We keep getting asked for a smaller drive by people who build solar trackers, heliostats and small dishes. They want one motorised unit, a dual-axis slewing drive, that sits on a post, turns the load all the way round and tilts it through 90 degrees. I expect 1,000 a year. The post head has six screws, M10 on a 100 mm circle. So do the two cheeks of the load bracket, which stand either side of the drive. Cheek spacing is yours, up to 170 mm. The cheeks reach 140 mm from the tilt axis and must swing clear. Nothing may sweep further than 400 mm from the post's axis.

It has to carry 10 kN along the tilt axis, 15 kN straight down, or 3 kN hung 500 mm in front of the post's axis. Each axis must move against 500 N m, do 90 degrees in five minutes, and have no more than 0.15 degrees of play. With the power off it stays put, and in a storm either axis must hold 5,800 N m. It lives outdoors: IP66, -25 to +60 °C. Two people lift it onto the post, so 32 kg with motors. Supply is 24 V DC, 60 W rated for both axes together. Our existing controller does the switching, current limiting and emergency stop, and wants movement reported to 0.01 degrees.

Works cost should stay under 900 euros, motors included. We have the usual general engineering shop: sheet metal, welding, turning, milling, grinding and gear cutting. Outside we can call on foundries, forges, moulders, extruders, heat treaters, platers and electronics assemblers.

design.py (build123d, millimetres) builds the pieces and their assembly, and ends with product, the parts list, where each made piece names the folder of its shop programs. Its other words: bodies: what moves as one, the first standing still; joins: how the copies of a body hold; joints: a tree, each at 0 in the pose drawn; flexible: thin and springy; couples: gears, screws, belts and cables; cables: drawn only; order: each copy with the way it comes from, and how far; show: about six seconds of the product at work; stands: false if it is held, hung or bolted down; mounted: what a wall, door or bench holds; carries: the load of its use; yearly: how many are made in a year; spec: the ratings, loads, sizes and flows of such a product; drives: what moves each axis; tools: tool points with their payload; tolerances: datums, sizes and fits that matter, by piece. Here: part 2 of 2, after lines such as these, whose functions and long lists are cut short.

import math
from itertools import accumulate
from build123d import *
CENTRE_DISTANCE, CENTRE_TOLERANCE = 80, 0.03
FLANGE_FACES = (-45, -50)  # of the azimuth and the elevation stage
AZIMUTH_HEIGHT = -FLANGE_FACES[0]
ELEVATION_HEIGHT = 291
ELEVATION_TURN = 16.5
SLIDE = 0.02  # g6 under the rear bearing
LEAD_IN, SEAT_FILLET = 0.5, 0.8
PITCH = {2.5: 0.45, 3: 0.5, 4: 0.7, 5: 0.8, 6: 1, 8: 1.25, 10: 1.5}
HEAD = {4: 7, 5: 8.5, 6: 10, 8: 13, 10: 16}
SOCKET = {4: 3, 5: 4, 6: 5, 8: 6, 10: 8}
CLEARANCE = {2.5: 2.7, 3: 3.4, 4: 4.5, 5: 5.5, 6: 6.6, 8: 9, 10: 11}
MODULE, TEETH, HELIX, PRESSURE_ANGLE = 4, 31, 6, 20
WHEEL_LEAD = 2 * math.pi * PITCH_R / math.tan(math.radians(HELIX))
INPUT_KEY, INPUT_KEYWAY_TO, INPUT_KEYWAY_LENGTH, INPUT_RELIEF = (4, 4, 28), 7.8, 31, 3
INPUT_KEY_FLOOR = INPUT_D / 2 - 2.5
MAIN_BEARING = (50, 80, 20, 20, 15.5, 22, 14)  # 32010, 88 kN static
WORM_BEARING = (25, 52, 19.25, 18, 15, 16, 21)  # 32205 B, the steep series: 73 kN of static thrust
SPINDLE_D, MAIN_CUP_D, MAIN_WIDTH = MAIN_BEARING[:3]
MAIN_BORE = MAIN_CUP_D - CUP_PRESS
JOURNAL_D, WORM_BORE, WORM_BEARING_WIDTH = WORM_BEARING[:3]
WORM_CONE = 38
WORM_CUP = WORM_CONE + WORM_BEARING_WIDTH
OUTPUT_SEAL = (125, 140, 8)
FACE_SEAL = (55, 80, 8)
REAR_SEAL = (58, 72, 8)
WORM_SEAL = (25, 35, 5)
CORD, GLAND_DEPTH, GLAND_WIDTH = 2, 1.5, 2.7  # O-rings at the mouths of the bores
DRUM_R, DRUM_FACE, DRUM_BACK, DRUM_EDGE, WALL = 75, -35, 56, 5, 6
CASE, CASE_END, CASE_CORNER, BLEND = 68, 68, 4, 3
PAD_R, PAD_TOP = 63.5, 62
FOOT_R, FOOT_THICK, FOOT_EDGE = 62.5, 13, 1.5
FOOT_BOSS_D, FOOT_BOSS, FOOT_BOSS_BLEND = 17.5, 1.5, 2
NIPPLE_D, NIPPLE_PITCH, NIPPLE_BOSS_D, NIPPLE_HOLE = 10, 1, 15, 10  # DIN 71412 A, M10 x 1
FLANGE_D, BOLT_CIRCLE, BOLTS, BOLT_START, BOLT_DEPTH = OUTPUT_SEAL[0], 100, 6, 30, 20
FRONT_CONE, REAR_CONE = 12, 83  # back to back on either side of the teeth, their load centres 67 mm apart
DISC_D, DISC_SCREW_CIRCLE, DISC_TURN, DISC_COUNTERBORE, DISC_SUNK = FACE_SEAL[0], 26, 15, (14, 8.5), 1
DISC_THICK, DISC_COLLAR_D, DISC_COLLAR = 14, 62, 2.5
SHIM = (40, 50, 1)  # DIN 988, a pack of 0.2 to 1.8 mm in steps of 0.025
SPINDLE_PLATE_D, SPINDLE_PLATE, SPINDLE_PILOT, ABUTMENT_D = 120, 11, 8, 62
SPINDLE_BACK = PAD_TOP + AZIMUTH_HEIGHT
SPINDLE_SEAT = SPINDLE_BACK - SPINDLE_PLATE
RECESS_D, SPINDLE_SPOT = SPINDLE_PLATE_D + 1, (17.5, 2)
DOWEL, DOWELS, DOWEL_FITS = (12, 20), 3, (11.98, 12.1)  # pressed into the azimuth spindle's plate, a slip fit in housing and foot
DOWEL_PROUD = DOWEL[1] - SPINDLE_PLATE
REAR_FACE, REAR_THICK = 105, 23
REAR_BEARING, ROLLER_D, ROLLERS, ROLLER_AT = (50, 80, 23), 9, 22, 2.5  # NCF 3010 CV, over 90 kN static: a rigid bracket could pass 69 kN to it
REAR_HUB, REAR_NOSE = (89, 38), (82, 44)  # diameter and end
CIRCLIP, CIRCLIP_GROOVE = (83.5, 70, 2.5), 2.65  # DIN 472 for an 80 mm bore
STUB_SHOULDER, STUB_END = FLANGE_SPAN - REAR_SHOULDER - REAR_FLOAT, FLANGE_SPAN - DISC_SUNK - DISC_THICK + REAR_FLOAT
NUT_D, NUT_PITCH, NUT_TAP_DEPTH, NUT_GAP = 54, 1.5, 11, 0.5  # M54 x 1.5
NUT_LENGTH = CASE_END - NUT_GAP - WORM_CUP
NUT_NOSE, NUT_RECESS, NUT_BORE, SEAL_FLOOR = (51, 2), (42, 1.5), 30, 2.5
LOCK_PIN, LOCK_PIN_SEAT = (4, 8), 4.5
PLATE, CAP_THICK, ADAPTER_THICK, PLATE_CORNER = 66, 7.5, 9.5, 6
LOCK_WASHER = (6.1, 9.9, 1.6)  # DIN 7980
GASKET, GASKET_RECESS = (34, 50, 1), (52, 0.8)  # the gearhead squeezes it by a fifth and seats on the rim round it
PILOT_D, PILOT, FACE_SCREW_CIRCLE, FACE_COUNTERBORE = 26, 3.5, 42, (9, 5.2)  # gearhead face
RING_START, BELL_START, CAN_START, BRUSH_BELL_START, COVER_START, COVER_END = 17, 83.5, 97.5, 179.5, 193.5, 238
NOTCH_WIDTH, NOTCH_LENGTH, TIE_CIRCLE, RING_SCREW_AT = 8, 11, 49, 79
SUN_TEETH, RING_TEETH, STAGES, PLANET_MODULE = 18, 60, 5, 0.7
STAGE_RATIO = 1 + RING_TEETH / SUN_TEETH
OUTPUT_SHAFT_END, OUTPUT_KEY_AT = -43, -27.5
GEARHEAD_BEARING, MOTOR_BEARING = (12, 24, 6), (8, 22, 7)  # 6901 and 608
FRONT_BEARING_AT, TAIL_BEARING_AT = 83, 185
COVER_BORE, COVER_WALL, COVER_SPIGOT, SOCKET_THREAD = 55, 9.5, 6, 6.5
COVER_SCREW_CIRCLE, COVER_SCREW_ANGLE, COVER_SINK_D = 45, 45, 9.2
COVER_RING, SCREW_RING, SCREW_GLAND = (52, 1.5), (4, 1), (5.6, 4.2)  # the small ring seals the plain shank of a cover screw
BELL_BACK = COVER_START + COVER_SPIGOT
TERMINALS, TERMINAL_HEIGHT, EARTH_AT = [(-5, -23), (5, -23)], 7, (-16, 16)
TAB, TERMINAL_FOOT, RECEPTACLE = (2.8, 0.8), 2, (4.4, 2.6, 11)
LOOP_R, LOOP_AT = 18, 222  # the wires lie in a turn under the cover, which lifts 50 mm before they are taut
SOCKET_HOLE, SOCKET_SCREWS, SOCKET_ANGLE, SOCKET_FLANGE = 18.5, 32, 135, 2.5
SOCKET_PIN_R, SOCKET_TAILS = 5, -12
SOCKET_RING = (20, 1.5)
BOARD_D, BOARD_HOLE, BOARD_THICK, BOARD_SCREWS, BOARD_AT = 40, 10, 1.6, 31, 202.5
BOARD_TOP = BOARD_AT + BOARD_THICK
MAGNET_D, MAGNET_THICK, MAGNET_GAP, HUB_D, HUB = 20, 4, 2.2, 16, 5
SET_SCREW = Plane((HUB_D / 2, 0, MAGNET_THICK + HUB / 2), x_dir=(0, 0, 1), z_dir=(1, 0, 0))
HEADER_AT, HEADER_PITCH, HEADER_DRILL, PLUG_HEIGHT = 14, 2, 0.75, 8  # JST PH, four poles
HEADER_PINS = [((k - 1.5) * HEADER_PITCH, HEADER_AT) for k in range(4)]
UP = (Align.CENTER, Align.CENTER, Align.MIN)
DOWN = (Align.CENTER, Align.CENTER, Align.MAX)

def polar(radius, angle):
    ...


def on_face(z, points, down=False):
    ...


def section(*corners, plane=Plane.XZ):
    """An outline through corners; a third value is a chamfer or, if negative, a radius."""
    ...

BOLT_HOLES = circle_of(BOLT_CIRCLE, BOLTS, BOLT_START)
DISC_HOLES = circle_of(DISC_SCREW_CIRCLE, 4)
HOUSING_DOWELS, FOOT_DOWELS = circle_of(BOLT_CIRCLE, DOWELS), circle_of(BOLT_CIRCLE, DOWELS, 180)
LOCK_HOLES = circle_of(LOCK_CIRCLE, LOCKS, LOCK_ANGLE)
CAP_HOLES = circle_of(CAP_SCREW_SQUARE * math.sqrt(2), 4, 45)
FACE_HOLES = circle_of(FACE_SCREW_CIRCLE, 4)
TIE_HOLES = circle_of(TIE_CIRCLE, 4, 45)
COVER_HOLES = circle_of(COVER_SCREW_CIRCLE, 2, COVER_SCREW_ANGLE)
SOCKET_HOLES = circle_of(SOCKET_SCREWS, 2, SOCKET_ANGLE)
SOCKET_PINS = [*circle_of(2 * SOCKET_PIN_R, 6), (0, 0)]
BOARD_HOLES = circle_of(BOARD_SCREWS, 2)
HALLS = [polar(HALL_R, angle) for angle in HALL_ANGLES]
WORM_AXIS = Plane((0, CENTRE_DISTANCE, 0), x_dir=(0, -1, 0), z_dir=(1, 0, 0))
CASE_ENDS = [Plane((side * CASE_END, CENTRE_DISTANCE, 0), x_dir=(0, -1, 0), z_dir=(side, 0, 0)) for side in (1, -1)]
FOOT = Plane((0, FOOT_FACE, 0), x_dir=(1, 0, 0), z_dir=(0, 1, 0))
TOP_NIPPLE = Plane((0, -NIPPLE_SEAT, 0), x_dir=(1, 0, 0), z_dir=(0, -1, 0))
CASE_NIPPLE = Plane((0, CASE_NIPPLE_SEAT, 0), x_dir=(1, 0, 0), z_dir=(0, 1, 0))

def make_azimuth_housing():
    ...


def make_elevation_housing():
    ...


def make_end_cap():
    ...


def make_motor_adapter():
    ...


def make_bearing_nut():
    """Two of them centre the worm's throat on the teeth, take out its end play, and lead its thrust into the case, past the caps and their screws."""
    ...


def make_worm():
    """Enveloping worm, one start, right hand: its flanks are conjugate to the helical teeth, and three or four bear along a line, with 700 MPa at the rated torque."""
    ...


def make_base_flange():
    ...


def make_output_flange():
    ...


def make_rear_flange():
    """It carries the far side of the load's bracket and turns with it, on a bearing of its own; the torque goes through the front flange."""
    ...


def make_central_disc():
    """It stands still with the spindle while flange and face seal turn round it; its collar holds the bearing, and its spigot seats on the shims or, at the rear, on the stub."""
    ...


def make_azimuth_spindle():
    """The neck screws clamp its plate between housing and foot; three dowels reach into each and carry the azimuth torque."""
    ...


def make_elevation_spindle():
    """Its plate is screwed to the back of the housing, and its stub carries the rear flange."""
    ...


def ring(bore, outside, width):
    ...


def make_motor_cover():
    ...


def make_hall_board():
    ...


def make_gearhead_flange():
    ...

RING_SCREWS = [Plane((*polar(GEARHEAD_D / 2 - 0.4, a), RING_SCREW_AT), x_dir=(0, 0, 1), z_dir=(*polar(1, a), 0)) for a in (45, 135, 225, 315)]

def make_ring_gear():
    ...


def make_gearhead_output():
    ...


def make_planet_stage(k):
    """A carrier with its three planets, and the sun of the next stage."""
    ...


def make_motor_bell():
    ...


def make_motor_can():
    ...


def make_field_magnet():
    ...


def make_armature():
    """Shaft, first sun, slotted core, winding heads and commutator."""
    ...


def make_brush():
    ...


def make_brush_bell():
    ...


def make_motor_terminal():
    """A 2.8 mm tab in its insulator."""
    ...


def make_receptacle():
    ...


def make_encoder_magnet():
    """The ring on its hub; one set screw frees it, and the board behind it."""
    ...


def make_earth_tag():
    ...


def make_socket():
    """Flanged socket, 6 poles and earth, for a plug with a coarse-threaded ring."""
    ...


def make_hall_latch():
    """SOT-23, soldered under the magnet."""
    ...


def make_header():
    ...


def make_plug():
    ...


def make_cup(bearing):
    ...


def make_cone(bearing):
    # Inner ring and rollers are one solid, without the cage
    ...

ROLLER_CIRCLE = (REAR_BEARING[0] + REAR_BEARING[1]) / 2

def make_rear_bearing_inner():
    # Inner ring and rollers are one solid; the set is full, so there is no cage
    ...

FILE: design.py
def make_rear_bearing_outer():
    # The retaining ring is drawn as one with the outer ring
    _, outside, width = REAR_BEARING
    rib_r, track_r, rib = ROLLER_CIRCLE / 2 + 2, (ROLLER_CIRCLE + ROLLER_D) / 2 + SLIDE, ROLLER_AT - SLIDE
    with BuildPart() as outer:
        revolve(section((outside / 2, 0, 1), (rib_r, 0), (rib_r, rib), (track_r, rib), (track_r, width - rib), (rib_r, width - rib), (rib_r, width), (outside / 2, width, 1)), Axis.Z)
    return outer.part


def make_circlip():
    outside, bore, thick = CIRCLIP
    with BuildPart() as clip:
        with BuildSketch():
            Circle(outside / 2)
            Circle(bore / 2, mode=Mode.SUBTRACT)
            Rectangle(outside, 22, align=(Align.MIN, Align.CENTER), mode=Mode.SUBTRACT)
            with Locations(polar(bore / 2 + 2.5, 24), polar(bore / 2 + 2.5, -24)):
                Circle(1.25, mode=Mode.SUBTRACT)
        extrude(amount=thick)
    return clip.part


def make_lip_seal(size):
    """Its closed face is z = 0; the lip is drawn into the shaft, the rim into the bore."""
    # Steel case and garter spring are drawn as one with the rubber
    inner, outer, width = size[0] / 2, size[1] / 2 + 0.15, size[2]
    with BuildPart() as seal:
        revolve(section((inner + 0.3, 0), (outer, 0, -0.6), (outer, width, LEAD_IN), (outer - 1.8, width), (outer - 1.8, 2), (inner + 2.2, 2, -0.6), (inner + 2.2, 0.7 * width),
                        (inner + 0.8, 0.7 * width), (inner - 0.2, 0.55 * width), (inner + 0.8, 2.5), (inner, 1)), Axis.Z)
    return seal.part


def make_gasket():
    with BuildPart() as gasket:
        add(ring(*GASKET))
        with on_face(GASKET[2], FACE_HOLES):
            Hole(CLEARANCE[5] / 2)
    return gasket.part


def make_o_ring(bore, cord):
    with BuildPart() as part:
        Torus((bore + cord) / 2, cord / 2)
    return part.part


def make_drive_key():
    """DIN 6885 A: it lies along z and stands up along x."""
    with BuildPart() as key:
        with BuildSketch(Plane((0, 0, 0), x_dir=(0, 0, 1), z_dir=(1, 0, 0))):
            SlotOverall(INPUT_KEY[2], INPUT_KEY[0])
        extrude(amount=INPUT_KEY[1])
    return key.part


def make_lock_pin():
    d, length = LOCK_PIN
    with BuildPart() as pin:
        revolve(section((d / 2 - 0.8, 0), (d / 2, 0, 0.4), (d / 2, length, 0.4), (d / 2 - 0.8, length)), Axis.Z, 345)
    return pin.part


def make_lock_washer():
    """As it lies under a tightened screw."""
    bore, outside, thick = LOCK_WASHER
    with BuildPart() as washer:
        revolve(section((bore / 2, 0), (outside / 2, 0, -0.5), (outside / 2, thick, -0.5), (bore / 2, thick)), Axis.Z, 352)
    return washer.part


def make_dowel():
    with BuildPart() as dowel:
        Cylinder(DOWEL[0] / 2, DOWEL[1], align=UP)
        chamfer(dowel.edges().filter_by(GeomType.CIRCLE), 1)
    return dowel.part


def hex_socket(z, across, depth):
    with BuildSketch(Plane.XY.offset(z)) as socket:
        RegularPolygon(across / 2, 6, major_radius=False)
    extrude(socket.sketch, -depth, mode=Mode.SUBTRACT)


def cross_recess(z, span):
    with Locations((0, 0, z)), PolarLocations(0, 2, angular_range=180):
        Box(span, span / 4.5, span / 2.6, align=DOWN, mode=Mode.SUBTRACT)


def make_cap_screw(d, length):
    with BuildPart() as screw:
        revolve(section((0, -length), (d / 2, -length, 0.6), (d / 2, 0), (HEAD[d] / 2, 0), (HEAD[d] / 2, d, -d / 10), (0, d)), Axis.Z)
        hex_socket(d, SOCKET[d], 0.55 * d)
    return screw.part


def make_pan_screw(d, length):
    head, height = {2.5: (5, 2.1), 3: (5.6, 2.4)}[d]
    with BuildPart() as screw:
        revolve(section((0, -length), (d / 2, -length, 0.3), (d / 2, 0), (head / 2, 0), (head / 2, height, -0.55 * height), (0, height)), Axis.Z)
        cross_recess(height, d)
    return screw.part


def make_countersunk_screw(head, length, cross):
    with BuildPart() as screw:
        revolve(section((0, -length), (2, -length, 0.4), (2, 2 - head / 2), (head / 2, 0), (0, 0)), Axis.Z)
        cross_recess(0, 4.4) if cross else hex_socket(0, 2.5, 1.8)
    return screw.part


def make_set_screw(d, length):
    with BuildPart() as screw:
        revolve(section((0, -length), (d / 2, -length, 0.35), (d / 2, 0), (0, 0)), Axis.Z)
        hex_socket(0, d / 2, d / 2)
    return screw.part


def make_nipple():
    with BuildPart() as nipple:
        with BuildSketch():
            RegularPolygon(5.5, 6, major_radius=False)
        extrude(amount=3)
        revolve(section((0, -5.5), (NIPPLE_D / 2, -5.5, LEAD_IN), (NIPPLE_D / 2, 3), (2.4, 4), (2.2, 5.5), (3.25, 7), (3.25, 8), (2, 10), (0, 10)), Axis.Z)
        with Locations((0, 0, 9)):
            Hole(1)
    return nipple.part


# ================================================================ Places
AZIMUTH = Location((0, 0, AZIMUTH_HEIGHT))
ELEVATION = Location((0, 0, ELEVATION_HEIGHT), (-90, 0, 0))
FLIP = Rot(180, 0, 0)
STAGE = [AZIMUTH, ELEVATION]
TURNS = [0, ELEVATION_TURN]
OUTPUT = [stage * Rot(0, 0, turn) for stage, turn in zip(STAGE, TURNS)]
FACES = [*[output * Pos(0, 0, face) for output, face in zip(OUTPUT, FLANGE_FACES)], OUTPUT[1] * Pos(0, 0, REAR_FACE) * FLIP]
SPINDLE = [stage * Pos(0, 0, face) for stage, face in zip(STAGE, FLANGE_FACES)]
DISCS = [*[spindle * Rot(0, 0, DISC_TURN) * Pos(0, 0, DISC_SUNK) for spindle in SPINDLE], SPINDLE[1] * Rot(0, 0, DISC_TURN) * Pos(0, 0, STUB_END + DISC_THICK) * FLIP]
TUNNEL = [stage * WORM_AXIS.location for stage in STAGE]
WORM_TURNS = [TEETH * (turn - 90) % 360 for turn in TURNS]
WORM = [tunnel * Rot(0, 0, turn) for tunnel, turn in zip(TUNNEL, WORM_TURNS)]
ADAPTER = [stage * CASE_ENDS[0].location for stage in STAGE]
CAP = [stage * CASE_ENDS[1].location for stage in STAGE]
NUTS = [end * Pos(0, 0, WORM_CUP - CASE_END) for end in CAP + ADAPTER]
MOTOR = [adapter * Pos(0, 0, ADAPTER_THICK) for adapter in ADAPTER]
MOTOR_SHAFT = [motor * Rot(0, 0, turn) for motor, turn in zip(MOTOR, WORM_TURNS)]
EARTH_TAG = Location((*EARTH_AT, BELL_BACK), 232)


def at(frames, z=0, points=((0, 0),), turned=Location()):
    return [frame * Pos(x, y, z) * turned for frame in frames for x, y in points]


def each(frames, places):
    return [frame * place for frame in frames for place in places]


def copies(piece, places):
    return [place * piece for place in places]


CAP_SCREW_SEATS = at(CAP, CAP_THICK, CAP_HOLES) + at(ADAPTER, ADAPTER_THICK, CAP_HOLES)
MAIN_BEARINGS = [Pos(0, 0, FRONT_CONE), Pos(0, 0, REAR_CONE) * FLIP]
WORM_BEARINGS = [Pos(0, 0, WORM_CONE), Pos(0, 0, -WORM_CONE) * FLIP]

if __name__ == "__main__":
    assembly = Compound(children=[
        AZIMUTH * make_azimuth_housing(),  # Azimuth housing-1
        ELEVATION * make_elevation_housing(),  # Elevation housing-1
        *copies(make_cap_screw(10, 40), at([AZIMUTH], PAD_TOP + FOOT_THICK + FOOT_BOSS, BOLT_HOLES)),  # Neck screw
        *copies(make_o_ring(MAIN_CUP_D, CORD), at(SPINDLE, SPINDLE_SEAT - GLAND_DEPTH / 2)),  # Foot O-ring
        *copies(make_nipple(), [AZIMUTH * CASE_NIPPLE.location, ELEVATION * TOP_NIPPLE.location]),  # Grease nipple
        FACES[0] * make_base_flange(),  # Base flange-1
        FACES[1] * make_output_flange(),  # Output flange-1
        FACES[2] * make_rear_flange(),  # Rear flange-1
        SPINDLE[0] * make_azimuth_spindle(),  # Azimuth spindle-1
        SPINDLE[1] * make_elevation_spindle(),  # Elevation spindle-1
        *copies(make_dowel(), at(SPINDLE[:1], SPINDLE_SEAT - DOWEL_PROUD, HOUSING_DOWELS) + at(SPINDLE[:1], SPINDLE_SEAT, FOOT_DOWELS)),  # Dowel
        *copies(make_cap_screw(10, 25), at(SPINDLE[1:], SPINDLE_BACK - SPINDLE_SPOT[1], BOLT_HOLES)),  # Spindle screw
        *copies(make_cone(MAIN_BEARING), each(SPINDLE, MAIN_BEARINGS)),  # Main bearing cone
        *copies(make_cup(MAIN_BEARING), each(FACES[:2], MAIN_BEARINGS)),  # Main bearing cup
        *copies(ring(SHIM[0], SHIM[1] - 0.2, SHIM[2]), at(DISCS[:2], DISC_THICK)),  # Shim
        *copies(make_central_disc(), DISCS),  # Central disc
        *copies(make_cap_screw(8, 20), at(DISCS, DISC_COUNTERBORE[1], DISC_HOLES, FLIP)),  # Disc screw
        *copies(make_lip_seal(FACE_SEAL), at(FACES, DISC_SUNK)),  # Face seal
        *copies(make_lip_seal(OUTPUT_SEAL), at(STAGE, DRUM_FACE)),  # Output seal
        FACES[2] * Pos(0, 0, FRONT_CONE) * make_rear_bearing_inner(),  # Rear bearing inner-1
        FACES[2] * Pos(0, 0, FRONT_CONE) * make_rear_bearing_outer(),  # Rear bearing outer-1
        FACES[2] * Pos(0, 0, FRONT_CONE - CIRCLIP[2]) * make_circlip(),  # Circlip-1
        FACES[2] * Pos(0, 0, REAR_NOSE[1]) * FLIP * make_lip_seal(REAR_SEAL),  # Rear seal-1
        *copies(make_worm(), WORM),  # Worm
        *copies(make_cone(WORM_BEARING), each(WORM, WORM_BEARINGS)),  # Worm bearing cone
        *copies(make_cup(WORM_BEARING), each(TUNNEL, WORM_BEARINGS)),  # Worm bearing cup
        *copies(make_bearing_nut(), NUTS),  # Bearing nut
        *copies(make_lip_seal(WORM_SEAL), at(NUTS[2:], SEAL_FLOOR + WORM_SEAL[2], turned=FLIP)),  # Worm seal
        *copies(make_end_cap(), CAP),  # End cap
        *copies(make_motor_adapter(), ADAPTER),  # Motor adapter
        *copies(make_lock_pin(), at(CAP + ADAPTER, LOCK_PIN_SEAT - LOCK_PIN[1], LOCK_HOLES[:1])),  # Lock pin
        *copies(make_o_ring(NUT_D, CORD), at(CAP + ADAPTER, -GLAND_DEPTH / 2)),  # Cap O-ring
        *copies(make_lock_washer(), CAP_SCREW_SEATS),  # Lock washer
        *copies(make_cap_screw(6, 20), at(CAP_SCREW_SEATS, LOCK_WASHER[2])),  # Cap screw
        *copies(make_cap_screw(5, 12), at(ADAPTER, FACE_COUNTERBORE[1], FACE_HOLES, FLIP)),  # Motor face screw
        *copies(make_gasket(), at(ADAPTER, ADAPTER_THICK - GASKET_RECESS[1])),  # Motor gasket
        *copies(make_gearhead_flange(), MOTOR),  # Gearhead flange
        *copies(make_ring_gear(), MOTOR),  # Ring gear
        *copies(make_cap_screw(4, 16), at(MOTOR, NOTCH_LENGTH, TIE_HOLES, FLIP)),  # Tie screw
        *copies(make_countersunk_screw(7.5, 10, True), each(MOTOR, [seat.location * Pos(0, 0, -0.15) for seat in RING_SCREWS])),  # Ring screw
        *copies(ring(*GEARHEAD_BEARING), each(MOTOR, [Pos(0, 0, 1), Pos(0, 0, RING_START - GEARHEAD_BEARING[2])])),  # Gearhead bearing
        *copies(make_gearhead_output(), MOTOR_SHAFT),  # Gearhead output
        *copies(make_drive_key(), at(MOTOR_SHAFT, OUTPUT_KEY_AT, [(INPUT_KEY_FLOOR, 0)])),  # Drive key
        *copies(make_planet_stage(0), MOTOR),  # First planet stage
        *copies(make_planet_stage(1), MOTOR),  # Second planet stage
        *copies(make_planet_stage(2), MOTOR),  # Third planet stage
        *copies(make_planet_stage(3), MOTOR),  # Fourth planet stage
        *copies(make_motor_bell(), MOTOR),  # Motor bell
        *copies(make_motor_can(), MOTOR),  # Motor can
        *copies(make_field_magnet(), each(MOTOR, [Rot(0, 0, 22.5), Rot(0, 0, 202.5)])),  # Field magnet
        *copies(make_armature(), MOTOR),  # Armature
        *copies(ring(*MOTOR_BEARING), each(MOTOR, [Pos(0, 0, FRONT_BEARING_AT), Pos(0, 0, TAIL_BEARING_AT)])),  # Motor bearing
        *copies(make_brush_bell(), MOTOR),  # Brush bell
        *copies(make_brush(), each(MOTOR, [Rot(0, 0, 0), Rot(0, 0, 180)])),  # Brush
        *copies(make_motor_terminal(), at(MOTOR, BELL_BACK, TERMINALS)),  # Motor terminal
        *copies(make_earth_tag(), each(MOTOR, [EARTH_TAG])),  # Earth tag
        *copies(make_hall_board(), at(MOTOR, BOARD_AT)),  # Hall board
        *copies(make_hall_latch(), at(MOTOR, BOARD_TOP, HALLS)),  # Hall latch
        *copies(make_pan_screw(2.5, 6), at(MOTOR, BOARD_TOP, BOARD_HOLES)),  # Board screw
        *copies(make_header(), at(MOTOR, BOARD_TOP)),  # Hall header
        *copies(make_plug(), at(MOTOR, BOARD_TOP)),  # Hall plug
        *copies(make_encoder_magnet(), at(MOTOR, BOARD_TOP + MAGNET_GAP)),  # Encoder magnet
        *copies(make_set_screw(3, 4), at(MOTOR, BOARD_TOP + MAGNET_GAP, turned=SET_SCREW.location)),  # Set screw
        *copies(make_receptacle(), at(MOTOR, BELL_BACK + TERMINAL_FOOT, TERMINALS)),  # Receptacle
        *copies(make_motor_cover(), at(MOTOR, COVER_START)),  # Motor cover
        *copies(make_o_ring(*COVER_RING), at(MOTOR, COVER_START + COVER_SPIGOT / 2)),  # Cover O-ring
        *copies(make_o_ring(*SCREW_RING), at(MOTOR, COVER_END - SCREW_GLAND[1] + 0.6 * SCREW_RING[1], COVER_HOLES)),  # Screw O-ring
        *copies(make_countersunk_screw(9, 45, False), at(MOTOR, COVER_END - (COVER_SINK_D - 9) / 2, COVER_HOLES)),  # Cover screw
        *copies(make_socket(), at(MOTOR, COVER_END)),  # Socket
        *copies(make_o_ring(*SOCKET_RING), at(MOTOR, COVER_END + 0.375 * SOCKET_RING[1])),  # Socket O-ring
        *copies(make_pan_screw(3, 8), at(MOTOR, COVER_END + SOCKET_FLANGE, SOCKET_HOLES)),  # Socket screw
        *copies(make_pan_screw(3, 6), at(MOTOR, BELL_BACK + 0.5, [EARTH_AT])),  # Earth screw
    ])


# ================================================================ Product
NAMES, FLANGES = ["azimuth", "elevation"], ["Base flange-1", "Output flange-1"]
REAR_PRESSED = ["Rear bearing outer-1", "Rear seal-1", "Face seal-3"]
ALONG, BACK = [1, 0, 0], [-1, 0, 0]
ORANGE, BLACK, GREY_ZINC, YELLOW_ZINC = "#e2601a paint", "#19191c paint", "#86878c zinc steel", "#b5a070 zinc steel"
WORM_RATIO = [-TEETH, TEETH]
GEARMOTOR_TORQUE, GEARMOTOR_RPM, EFFICIENCY = 45, 2, 0.4
GEARMOTOR = "planetary gear motor 24 V DC 30 W, 1528:1, 45 N m at 2 rpm and 1.25 A, holds 20 N m unpowered"
PLANET_STAGES = ["Fourth planet stage", "Third planet stage", "Second planet stage", "First planet stage"]
GEARMOTOR_PARTS = {  # copies in one gearmotor, grams, material, finish
    "Gearhead flange": (1, 230, "steel", BLACK), "Ring gear": (1, 500, "steel", BLACK), "Tie screw": (4, 2, "steel", "blackened steel"),
    "Ring screw": (4, 1, "steel", "blackened steel"), "Gearhead bearing": (2, 11, "steel", "steel"), "Gearhead output": (1, 145, "steel", "steel"),
    **{name: (1, grams, "steel", "steel") for name, grams in zip(PLANET_STAGES, (72, 58, 52, 47))},
    "Motor bell": (1, 105, "aluminium", BLACK), "Motor can": (1, 345, "steel", BLACK),
    "Field magnet": (2, 95, "ferrite", "dark grey"), "Armature": (1, 540, "steel", "copper"), "Motor bearing": (2, 12, "steel", "steel"),
    "Brush bell": (1, 115, "aluminium", BLACK), "Brush": (2, 2, "carbon", "dark grey"), "Motor terminal": (2, 0.2, "brass", "brass")}


def of(piece, group, count=1):
    """The names of the copies that belong to one stage or face."""
    return [f"{piece}-{group * count + k + 1}" for k in range(count)]


def point(place, x=0, y=0, z=0):
    return [round(v, 3) for v in (place * Pos(x, y, z)).position]


def way(place, x=0, y=0, z=1):
    return [round(v, 6) for v in (place * Pos(x, y, z)).position - place.position]


def put(names, direction, travel, **more):
    return {"put": names, "from": direction, "travel": travel, **more}


def output_parts(s):
    return [FLANGES[s]] + of("Main bearing cup", s, 2) + of("Face seal", s)


def worm_parts(s):
    return of("Worm", s) + of("Worm bearing cone", s, 2) + of("Gearhead output", s) + of("Drive key", s)


def gear_train(s):
    """Bodies from the worm back to the armature; each runs faster than the one before by one planetary stage."""
    stages = [(f"{NAMES[s]} carrier {STAGES - 1 - k}", of(name, s)) for k, name in enumerate(PLANET_STAGES)]
    return [(f"{NAMES[s]} worm", worm_parts(s)), *stages, (f"{NAMES[s]} rotor", of("Armature", s) + of("Encoder magnet", s) + of("Set screw", s))]


def couples(s):
    train = gear_train(s)
    meshing = [of(name, s)[0] for name in ("Gearhead output", *PLANET_STAGES, "Armature")]
    return [{"follows": train[0][0], "drive": NAMES[s], "ratio": WORM_RATIO[s], "between": of("Worm", s) + [FLANGES[s]]},
            *[{"follows": train[k + 1][0], "drive": train[k][0], "ratio": STAGE_RATIO, "between": [meshing[k + 1], meshing[k]], "unit": True} for k in range(STAGES)]]


def joins(s):
    housing, spindle = f"{NAMES[s].title()} housing-1", f"{NAMES[s].title()} spindle-1"
    pressed = [(housing, [spindle] + of("Output seal", s)), (spindle, of("Main bearing cone", s, 2)), (FLANGES[s], output_parts(s)[1:]),
               (of("Worm", s)[0], of("Worm bearing cone", s, 2)), (of("Bearing nut", s + 2)[0], of("Worm seal", s)),
               (of("End cap", s)[0], of("Lock pin", s)), (of("Motor adapter", s)[0], of("Lock pin", s + 2)), (of("Hall header", s)[0], of("Hall plug", s))]
    return [*[[part, host, "press"] for host, parts in pressed for part in parts],
            *[[*pair, "press"] for pair in zip(of("Receptacle", s, 2), of("Motor terminal", s, 2))], *[[part, *of("Hall board", s), "solder"] for part in of("Hall header", s) + of("Hall latch", s, 2)]]


def close_face(face):
    out = way(FACES[face], z=-1)
    return [put(of("Central disc", face), out, 30), put(of("Disc screw", face, 4), out, 35), put(of("Face seal", face), out, 25)]


def motor_steps(s):
    name = NAMES[s]
    unit = [copy for piece, (count, *_) in GEARMOTOR_PARTS.items() for copy in of(piece, s, count)]
    return [{"put": unit}, put(of("Drive key", s), way(MOTOR_SHAFT[s], 1, 0, 0), 10), put(of("Earth tag", s), ALONG, 20), put(of("Earth screw", s), ALONG, 20),
            {"group": f"{name} encoder", "steps": [{"put": of("Hall board", s)}, put(of("Hall latch", s, 2), ALONG, 10), put(of("Hall header", s), ALONG, 10)]},
            put([f"@{name} encoder"], ALONG, 20), put(of("Board screw", s, 2), ALONG, 20), put(of("Encoder magnet", s), ALONG, 15),
            put(of("Set screw", s), way(MOTOR[s], 1, 0, 0), 8), put(of("Receptacle", s, 2), ALONG, 10), put(of("Hall plug", s), ALONG, 15), put(of("Cover O-ring", s), ALONG, 25),
            {"group": f"{name} cover", "steps": [{"put": of("Motor cover", s)}, put(of("Socket O-ring", s), ALONG, 10), put(of("Socket", s), ALONG, 20),
                                                 put(of("Socket screw", s, 2), ALONG, 25)]},
            put([f"@{name} cover"], ALONG, 40), put(of("Screw O-ring", s, 2), ALONG, 10), put(of("Cover screw", s, 2), ALONG, 65),
            put(of("Motor gasket", s), BACK, 50), put(of("Motor adapter", s), BACK, 50), put(of("Motor face screw", s, 4), BACK, 55), put(of("Lock pin", s + 2), BACK, 45)]


def stage_steps(s):
    """Worm and flange come as a marked pair, lapped under load on a rig with bearings of its own and washed. All four cones and the rear bearing are packed with grease as they go in.
    The shims are picked with the disc open: the front cone is pressed on until the play is gone, its step to the spindle gauged, and the pack made up for 0.03 mm of preload.
    With both ends of the worm still open, the nuts centre its throat by the marking on the teeth, and are drawn up until a dial on its end shows no play.
    Once the seals are in, the grease is pumped in while the blind end is still open, so that the air
    leaves through its bearing and nut and no pressure stays on the seals; for a later filling the end cap is slackened."""
    name, front, back = NAMES[s], way(STAGE[s], z=-1), way(STAGE[s])
    (front_cone, rear_cone), (front_cup, rear_cup) = of("Main bearing cone", s, 2), of("Main bearing cup", s, 2)
    worm_cones, worm_cups = of("Worm bearing cone", s, 2), of("Worm bearing cup", s, 2)
    dowels = [] if s else [put(of("Dowel", 0, 2 * DOWELS), back, 35)]
    screws = [put(of("Spindle screw", 0, BOLTS), back, 55)] if s else []
    rear = [{"group": "rear flange", "steps": [{"put": ["Rear flange-1"]}, put(["Rear bearing inner-1", "Rear bearing outer-1"], back, 42), put(["Circlip-1"], back, 20),
                                               put(["Rear seal-1"], front, 15)]}, put(["@rear flange"], back, 45), *close_face(2)]
    return [{"put": [f"{name.title()} housing-1"]}, put(of("Foot O-ring", s), back, 20),
            {"group": f"{name} spindle", "steps": [{"put": [f"{name.title()} spindle-1"]}, put([rear_cone], front, 75), *dowels]}, put([f"@{name} spindle"], back, 100), *screws,
            {"group": f"{name} worm", "steps": [{"put": of("Worm", s)}, put(worm_cones[:1], ALONG, 35), put(worm_cones[1:], BACK, 25)]}, put([f"@{name} worm"], ALONG, 140),
            put(worm_cups[:1], ALONG, 40), put(worm_cups[1:], BACK, 40), put(of("Bearing nut", s + 2), ALONG, 20), put(of("Bearing nut", s), BACK, 20),
            {"group": f"{name} flange", "steps": [{"put": [FLANGES[s]]}, put([front_cup], front, 40), put([rear_cup], back, 25)]},
            put([f"@{name} flange"], front, 85, lead=WHEEL_LEAD, at=point(STAGE[s])), put([front_cone], front, 40), put(of("Shim", s), front, 25), *close_face(s),
            put(of("Output seal", s), front, 30), put(of("Worm seal", s), ALONG, 15), *(rear if s else []), put(of("Grease nipple", s), [[0, 1, 0], [0, 0, 1]][s], 15),
            put(of("Cap O-ring", s), BACK, 15), {"group": f"{name} cap", "steps": [{"put": of("End cap", s)}, put(of("Lock pin", s), ALONG, 10)]},
            put([f"@{name} cap"], BACK, 25), put(of("Lock washer", s, 4), BACK, 10), put(of("Cap screw", s, 4), BACK, 30), put(of("Cap O-ring", s + 2), ALONG, 15),
            {"group": f"{name} motor", "steps": motor_steps(s)}, put([f"@{name} motor"], ALONG, 55), put(of("Lock washer", s + 2, 4), ALONG, 10), put(of("Cap screw", s + 2, 4), ALONG, 30)]


# Rails, both from the tracker's controller, which has the H-bridges, fuses and stop button and is not part of the drive:
#   motor 24 V DC: socket pins 1 (-, black) and 2 (+, red), 0.75 mm2, to the brush terminals. It draws 1.25 A at 45 N m; the H-bridge ramps it up, limits it
#   to 1.35 A (48 N m on shaft and key, 600 N m at the flange) and trips after a second without encoder pulses. The 5 A of a direct start is never applied
#   encoder 12 V DC (5 to 24), limited to 50 mA: pins 3 (-, yellow) and 4 (+, brown), 0.25 mm2, to the Hall plug
#   channels A and B: Hall plug to pins 5 (blue) and 6 (green); pin E (grey) to the earth tag on the brush bell
# There is no brake: the worms hold both axes with their 6.5 degrees of lead. Should friction fall to 0.10, the holding torque leaves 12 N m for the gearmotor's 20.
def wires(s):
    plug = [(x, y + 0.55, BOARD_TOP + PLUG_HEIGHT) for x, y in HEADER_PINS]
    tabs = [(x, y, BELL_BACK + TERMINAL_FOOT + RECEPTACLE[2]) for x, y in TERMINALS]
    runs = [(5, tabs[0], 1.7, "black"), (4, tabs[1], 1.7, "red"), (3, plug[0], 1, "yellow"), (2, plug[1], 1, "brown"), (1, plug[2], 1, "blue"), (0, plug[3], 1, "green"),
            (6, point(EARTH_TAG, 6.25, 0, 4), 1.7, "grey")]
    return [{"d": d, "finish": f"{colour} plastic", "through": [["turret", point(MOTOR[s], *SOCKET_PINS[pin], COVER_END + SOCKET_TAILS), BACK], *service_loop(s, k, end),
                                                                ["turret", point(MOTOR[s], *end), BACK]]} for k, (pin, end, d, colour) in enumerate(runs)]


def service_loop(s, k, end):
    """Most of a turn that leads up to the wire's end; the wires lie side by side in two layers."""
    radius, z, last = LOOP_R - 2 * (k // 2), LOOP_AT - 2 * (k % 2) - 1, math.degrees(math.atan2(end[1], end[0]))
    return [["turret", point(MOTOR[s], *polar(radius, last - back), z), way(MOTOR[s], *polar(1, last - back + 90), 0)] for back in (300, 220, 140, 60)]


def made(name, material, finish, **more):
    return {name: {"folder": name.lower().replace(" ", "_"), "material": material, "finish": finish, **more}}


def thread(d, start, end, male=False, pitch=None):
    return {"male": male, "d": d, "pitch": pitch or PITCH[d], "from": list(start), "to": list(end)}


def tapped_in(d, points, z, depth):
    return [thread(d, (x, y, z), (x, y, z + depth)) for x, y in points]


def lip_seal(size, grams, finish="black rubber"):
    return {"bought": "lip seal TC {}x{}x{} NBR".format(*size), "material": "rubber NBR", "finish": finish, "grams": grams}


def bearing(kind, number, cone_grams, cup_grams):
    return {f"{kind} bearing {part}": {"bought": f"tapered roller bearing {number}", "material": "bearing steel 100Cr6", "finish": "steel", "grams": grams}
            for part, grams in (("cone", cone_grams), ("cup", cup_grams))}


def housing_tolerances(s):
    """The worm's seats are placed from the housing's joint face and the spindle's pilot: their centre distance sets the backlash."""
    seat, land = FLANGE_FACES[s] + SPINDLE_SEAT, SPINDLE_PLATE_D / 2 - 2
    joint_face = point(FOOT, land) if s else [0, land, seat]
    return {"datums": [joint_face, [MAIN_BORE / 2, 0, seat - SPINDLE_PILOT]],
            "features": [{"at": point(WORM_AXIS.location, -WORM_BORE / 2, 0, side * (WORM_CONE + WORM_CUP) / 2), "d": WORM_BORE, "size": "H7", "position": 2 * CENTRE_TOLERANCE}
                         for side in (1, -1)]}


NUT_THREADS = [thread(NUT_D, end.origin - GLAND_DEPTH * end.z_dir, end.origin - NUT_TAP_DEPTH * end.z_dir, pitch=NUT_PITCH) for end in CASE_ENDS]
GEARMOTOR_THREADS = {"Gearhead flange": tapped_in(5, FACE_HOLES, 0, 12),
                     "Brush bell": tapped_in(2.5, BOARD_HOLES, BOARD_AT, -7) + tapped_in(4, COVER_HOLES, BELL_BACK, -10) + tapped_in(3, [EARTH_AT], BELL_BACK, -8)}

product = {
    "name": "Dual-axis slewing drive SDE3",
    "yearly": 1000,
    "pieces": {
        **made("Azimuth housing", "ductile iron", ORANGE, threads=NUT_THREADS), **made("Elevation housing", "ductile iron", ORANGE, threads=NUT_THREADS),
        **made("End cap", "ductile iron", ORANGE), **made("Motor adapter", "ductile iron", ORANGE),
        **made("Worm", "alloy steel 42CrMo4", "steel"),
        **made("Bearing nut", "steel C45", "steel", threads=[thread(NUT_D, (0, 0, NUT_NOSE[1]), (0, 0, NUT_LENGTH), True, NUT_PITCH)]),
        **made("Base flange", "steel C45", GREY_ZINC), **made("Output flange", "steel C45", GREY_ZINC),
        **made("Rear flange", "steel C45", YELLOW_ZINC), **made("Central disc", "steel C45", GREY_ZINC),
        **made("Azimuth spindle", "alloy steel 42CrMo4", GREY_ZINC), **made("Elevation spindle", "alloy steel 42CrMo4", GREY_ZINC),
        **made("Motor cover", "aluminium 6061-T6", BLACK), **made("Hall board", "FR4", "green"),
        **{name: {"bought": GEARMOTOR, "grams": grams, "material": material, "finish": finish, "threads": GEARMOTOR_THREADS.get(name, [])}
           for name, (_, grams, material, finish) in GEARMOTOR_PARTS.items()},
        **bearing("Main", 32010, 240, 125), **bearing("Worm", "32205 B", 125, 65),
        **{f"Rear bearing {part}": {"bought": "full complement cylindrical roller bearing NCF 3010 CV, 50x80x23", "material": "bearing steel 100Cr6", "finish": "steel", "grams": 215} for part in ("inner", "outer")},
        "Circlip": {"bought": "circlip DIN 472 80x2.5", "material": "spring steel", "finish": "blackened steel", "grams": 22, "flexible": True},
        "Output seal": lip_seal(OUTPUT_SEAL, 45, "#c9741f paint"), "Face seal": lip_seal(FACE_SEAL, 32), "Rear seal": lip_seal(REAR_SEAL, 20), "Worm seal": lip_seal(WORM_SEAL, 4),
        "Foot O-ring": {"bought": "ORING 80x2"}, "Cap O-ring": {"bought": "ORING 54x2"}, "Cover O-ring": {"bought": "ORING 52x1.5"}, "Socket O-ring": {"bought": "ORING 20x1.5"},
        "Screw O-ring": {"bought": "ORING 4x1"},
        "Motor gasket": {"bought": "gearhead face gasket 34x50x1 NBR", "material": "rubber NBR", "finish": "black rubber", "grams": 2},
        "Drive key": {"bought": "parallel key DIN 6885 A 4x4x28", "material": "steel C45", "finish": "steel", "grams": 3},
        "Dowel": {"bought": "hardened dowel pin ISO 8734 12x20", "material": "bearing steel 100Cr6", "finish": "steel", "grams": 17},
        "Lock pin": {"bought": "spring pin ISO 8752 4x8", "material": "spring steel", "finish": "blackened steel", "grams": 0.5},
        "Lock washer": {"bought": "split lock washer DIN 7980 M6", "material": "spring steel", "finish": ORANGE, "grams": 0.6},
        "Shim": {"bought": "shim rings DIN 988 40x50, 1 mm pack", "material": "steel", "finish": "steel", "grams": 5},
        "Neck screw": {"bought": "ISO4762 M10x40", "finish": "zinc steel"}, "Spindle screw": {"bought": "ISO4762 M10x25", "finish": "zinc steel"},
        "Disc screw": {"bought": "ISO4762 M8x20", "finish": "zinc steel"}, "Cap screw": {"bought": "ISO4762 M6x20", "finish": ORANGE},
        "Motor face screw": {"bought": "ISO4762 M5x12", "finish": "blackened steel"}, "Cover screw": {"bought": "ISO10642 M4x45", "finish": "stainless steel"},
        "Board screw": {"bought": "ISO7045 M2.5x6"}, "Earth screw": {"bought": "ISO7045 M3x6"}, "Socket screw": {"bought": "ISO7045 M3x8", "finish": "stainless steel"},
        "Grease nipple": {"bought": "grease nipple DIN 71412 A M10x1", "material": "steel", "finish": "zinc steel", "grams": 8,
                          "threads": [thread(NIPPLE_D, (0, 0, 0), (0, 0, -5.5), True, NIPPLE_PITCH)]},
        "Socket": {"bought": "flanged socket 6+PE, 250 V 10 A, IP67", "material": "PA6", "finish": "black plastic", "grams": 16},
        "Hall header": {"bought": "header JST B4B-PH-K, 2 A", "material": "PA6", "finish": "white plastic", "grams": 0.2},
        "Hall plug": {"bought": "plug JST PHR-4, 2 A", "material": "PA6", "finish": "white plastic", "grams": 0.3},

        "Hall latch": {"bought": "Hall latch SOT-23 with built-in pull-up, 3 to 24 V", "material": "FR4", "finish": "black plastic", "grams": 0.01},
        "Earth tag": {"bought": "ring terminal M3", "material": "brass", "finish": "tin", "grams": 0.2},
        "Receptacle": {"bought": "insulated push-on receptacle 2.8x0.8, 10 A", "material": "brass", "finish": "red plastic", "grams": 0.4},
        "Encoder magnet": {"bought": "magnet ring 20x4, 4 poles, on a brass hub for an 8 mm shaft", "material": "brass", "finish": "dark grey", "grams": 12,
                           "threads": [thread(3, SET_SCREW.origin, SET_SCREW.origin - 4 * SET_SCREW.z_dir)]},
        "Set screw": {"bought": "ISO4026 M3x4"},
    },
    "bodies": {
        "base": output_parts(0),
        "turret": ["Azimuth housing-1", "Elevation housing-1", "Azimuth spindle-1", "Elevation spindle-1", "Rear bearing inner-1", *of("Neck screw", 0, BOLTS),
                   *of("Spindle screw", 0, BOLTS), *of("Dowel", 0, 2 * DOWELS), *of("Central disc", 0, len(DISCS)), *of("Disc screw", 0, 4 * len(DISCS)),
                   *[copy for piece, count in {
                       "Grease nipple": 1, "Foot O-ring": 1, "Main bearing cone": 2, "Shim": 1, "Output seal": 1, "Worm bearing cup": 2, "Bearing nut": 2, "Lock pin": 2,
                       "End cap": 1, "Motor adapter": 1, "Cap O-ring": 2,
                       "Lock washer": 8, "Cap screw": 8, "Worm seal": 1, "Motor face screw": 4, "Earth tag": 1, "Earth screw": 1, "Hall board": 1, "Board screw": 2, "Hall header": 1,
                       "Hall latch": 2, "Hall plug": 1, "Motor cover": 1, "Cover O-ring": 1, "Cover screw": 2, "Socket": 1, "Socket O-ring": 1, "Socket screw": 2,
                       "Motor gasket": 1, "Screw O-ring": 2, "Receptacle": 2,
                       **{name: part[0] for name, part in GEARMOTOR_PARTS.items() if name not in ("Gearhead output", *PLANET_STAGES, "Armature")}}.items()
                     for copy in of(piece, 0, 2 * count)]],
        "elevation output": output_parts(1),
        "rear support": ["Rear flange-1", *REAR_PRESSED, "Circlip-1"],
        **dict(gear_train(0) + gear_train(1)),
    },
    # Screws, bearing nuts and shims go in with sealing thread locker, screws of M6 and over in grade 10.9. Each stage holds 340 g of EP grease with MoS2,
    # for a friction of 0.11 to 0.15 in the mesh: 36 to 44 N m at the worm lift the rated load. Neither is listed
    "joins": [*joins(0), *joins(1), *[[dowel, "Azimuth spindle-1", "press"] for dowel in of("Dowel", 0, 2 * DOWELS)], *[[part, "Rear flange-1", "press"] for part in REAR_PRESSED]],
    # Both gears turn without end; the ranges are the full turn that the controller allows for the sake of its leads
    "joints": [
        {"name": "azimuth", "type": "hinge", "on": "base", "moves": "turret", "at": point(AZIMUTH), "axis": [0, 0, 1], "range": [-180, 180]},
        {"name": "elevation", "type": "hinge", "on": "turret", "moves": "elevation output", "at": point(ELEVATION), "axis": [0, 1, 0], "range": [-180, 180]},
        {"name": "rear support", "type": "hinge", "on": "turret", "moves": "rear support", "at": point(FACES[2], z=REAR_THICK), "axis": [0, 1, 0]},
        *[{"name": body, "type": "hinge", "on": "turret", "moves": body, "at": point(TUNNEL[s]), "axis": ALONG} for s in (0, 1) for body, _ in gear_train(s)],
    ],
    "couples": couples(0) + couples(1),
    "tolerances": {f"{name.title()} housing": housing_tolerances(s) for s, name in enumerate(NAMES)},
    # Rated is what the gearmotor gives at 45 N m; peak is the gear's 600 N m, at which the controller limits the current
    "drives": [{"joint": NAMES[s], "by": of("Field magnet", s, 2)[:1] + of("Armature", s), "rated": GEARMOTOR_TORQUE * TEETH * EFFICIENCY, "peak": 600,
                "speed": round(6 * GEARMOTOR_RPM / TEETH, 2)} for s in (0, 1)],
    "tools": [{"on": "Output flange-1", "at": point(FACES[1]), "payload_kg": 1000}],  # the rated 10 kN, balanced about the axis and on one flange
    "cables": wires(0) + wires(1),
    "order": [
        *stage_steps(0),
        {"group": "elevation stage", "steps": stage_steps(1)}, put(["@elevation stage"], [0, 0, 1], 30),
        *[{"put": [name], "path": [[0, 0, 42], [x, y, 0]]} for name, (x, y) in zip(of("Neck screw", 0, BOLTS), BOLT_HOLES)],
    ],
    "show": [{"move": {"azimuth": azimuth, "elevation": elevation, "rear support": elevation}, "seconds": 1.5} for azimuth, elevation in ((-60, -45), (30, 45), (120, -45), (0, 0))],
    "stands": False,
    "mounted": ["Base flange-1"],
    "carries": [{"on": ["Output flange-1", "Rear flange-1"], "newtons": 10000}],
    "spec": {"grams": 32000, "volts": 24, "watts": 60, "ip": 66, "mates": [["Base flange-1", "PCD 100"], ["Output flange-1", "PCD 100"], ["Rear flange-1", "PCD 100"]],
             "loads": [{"on": "Output flange-1", "newtons": 15000, "way": [0, 0, -1]}, {"on": "Output flange-1", "newtons": 10000, "way": [0, 1, 0]},
                       {"on": "Output flange-1", "newtons": 3000, "way": [0, 0, -1], "at": point(ELEVATION, z=-500)},
                       {"joint": "azimuth", "newton_metres": 5800}, {"joint": "elevation", "newton_metres": 5800}]},
}
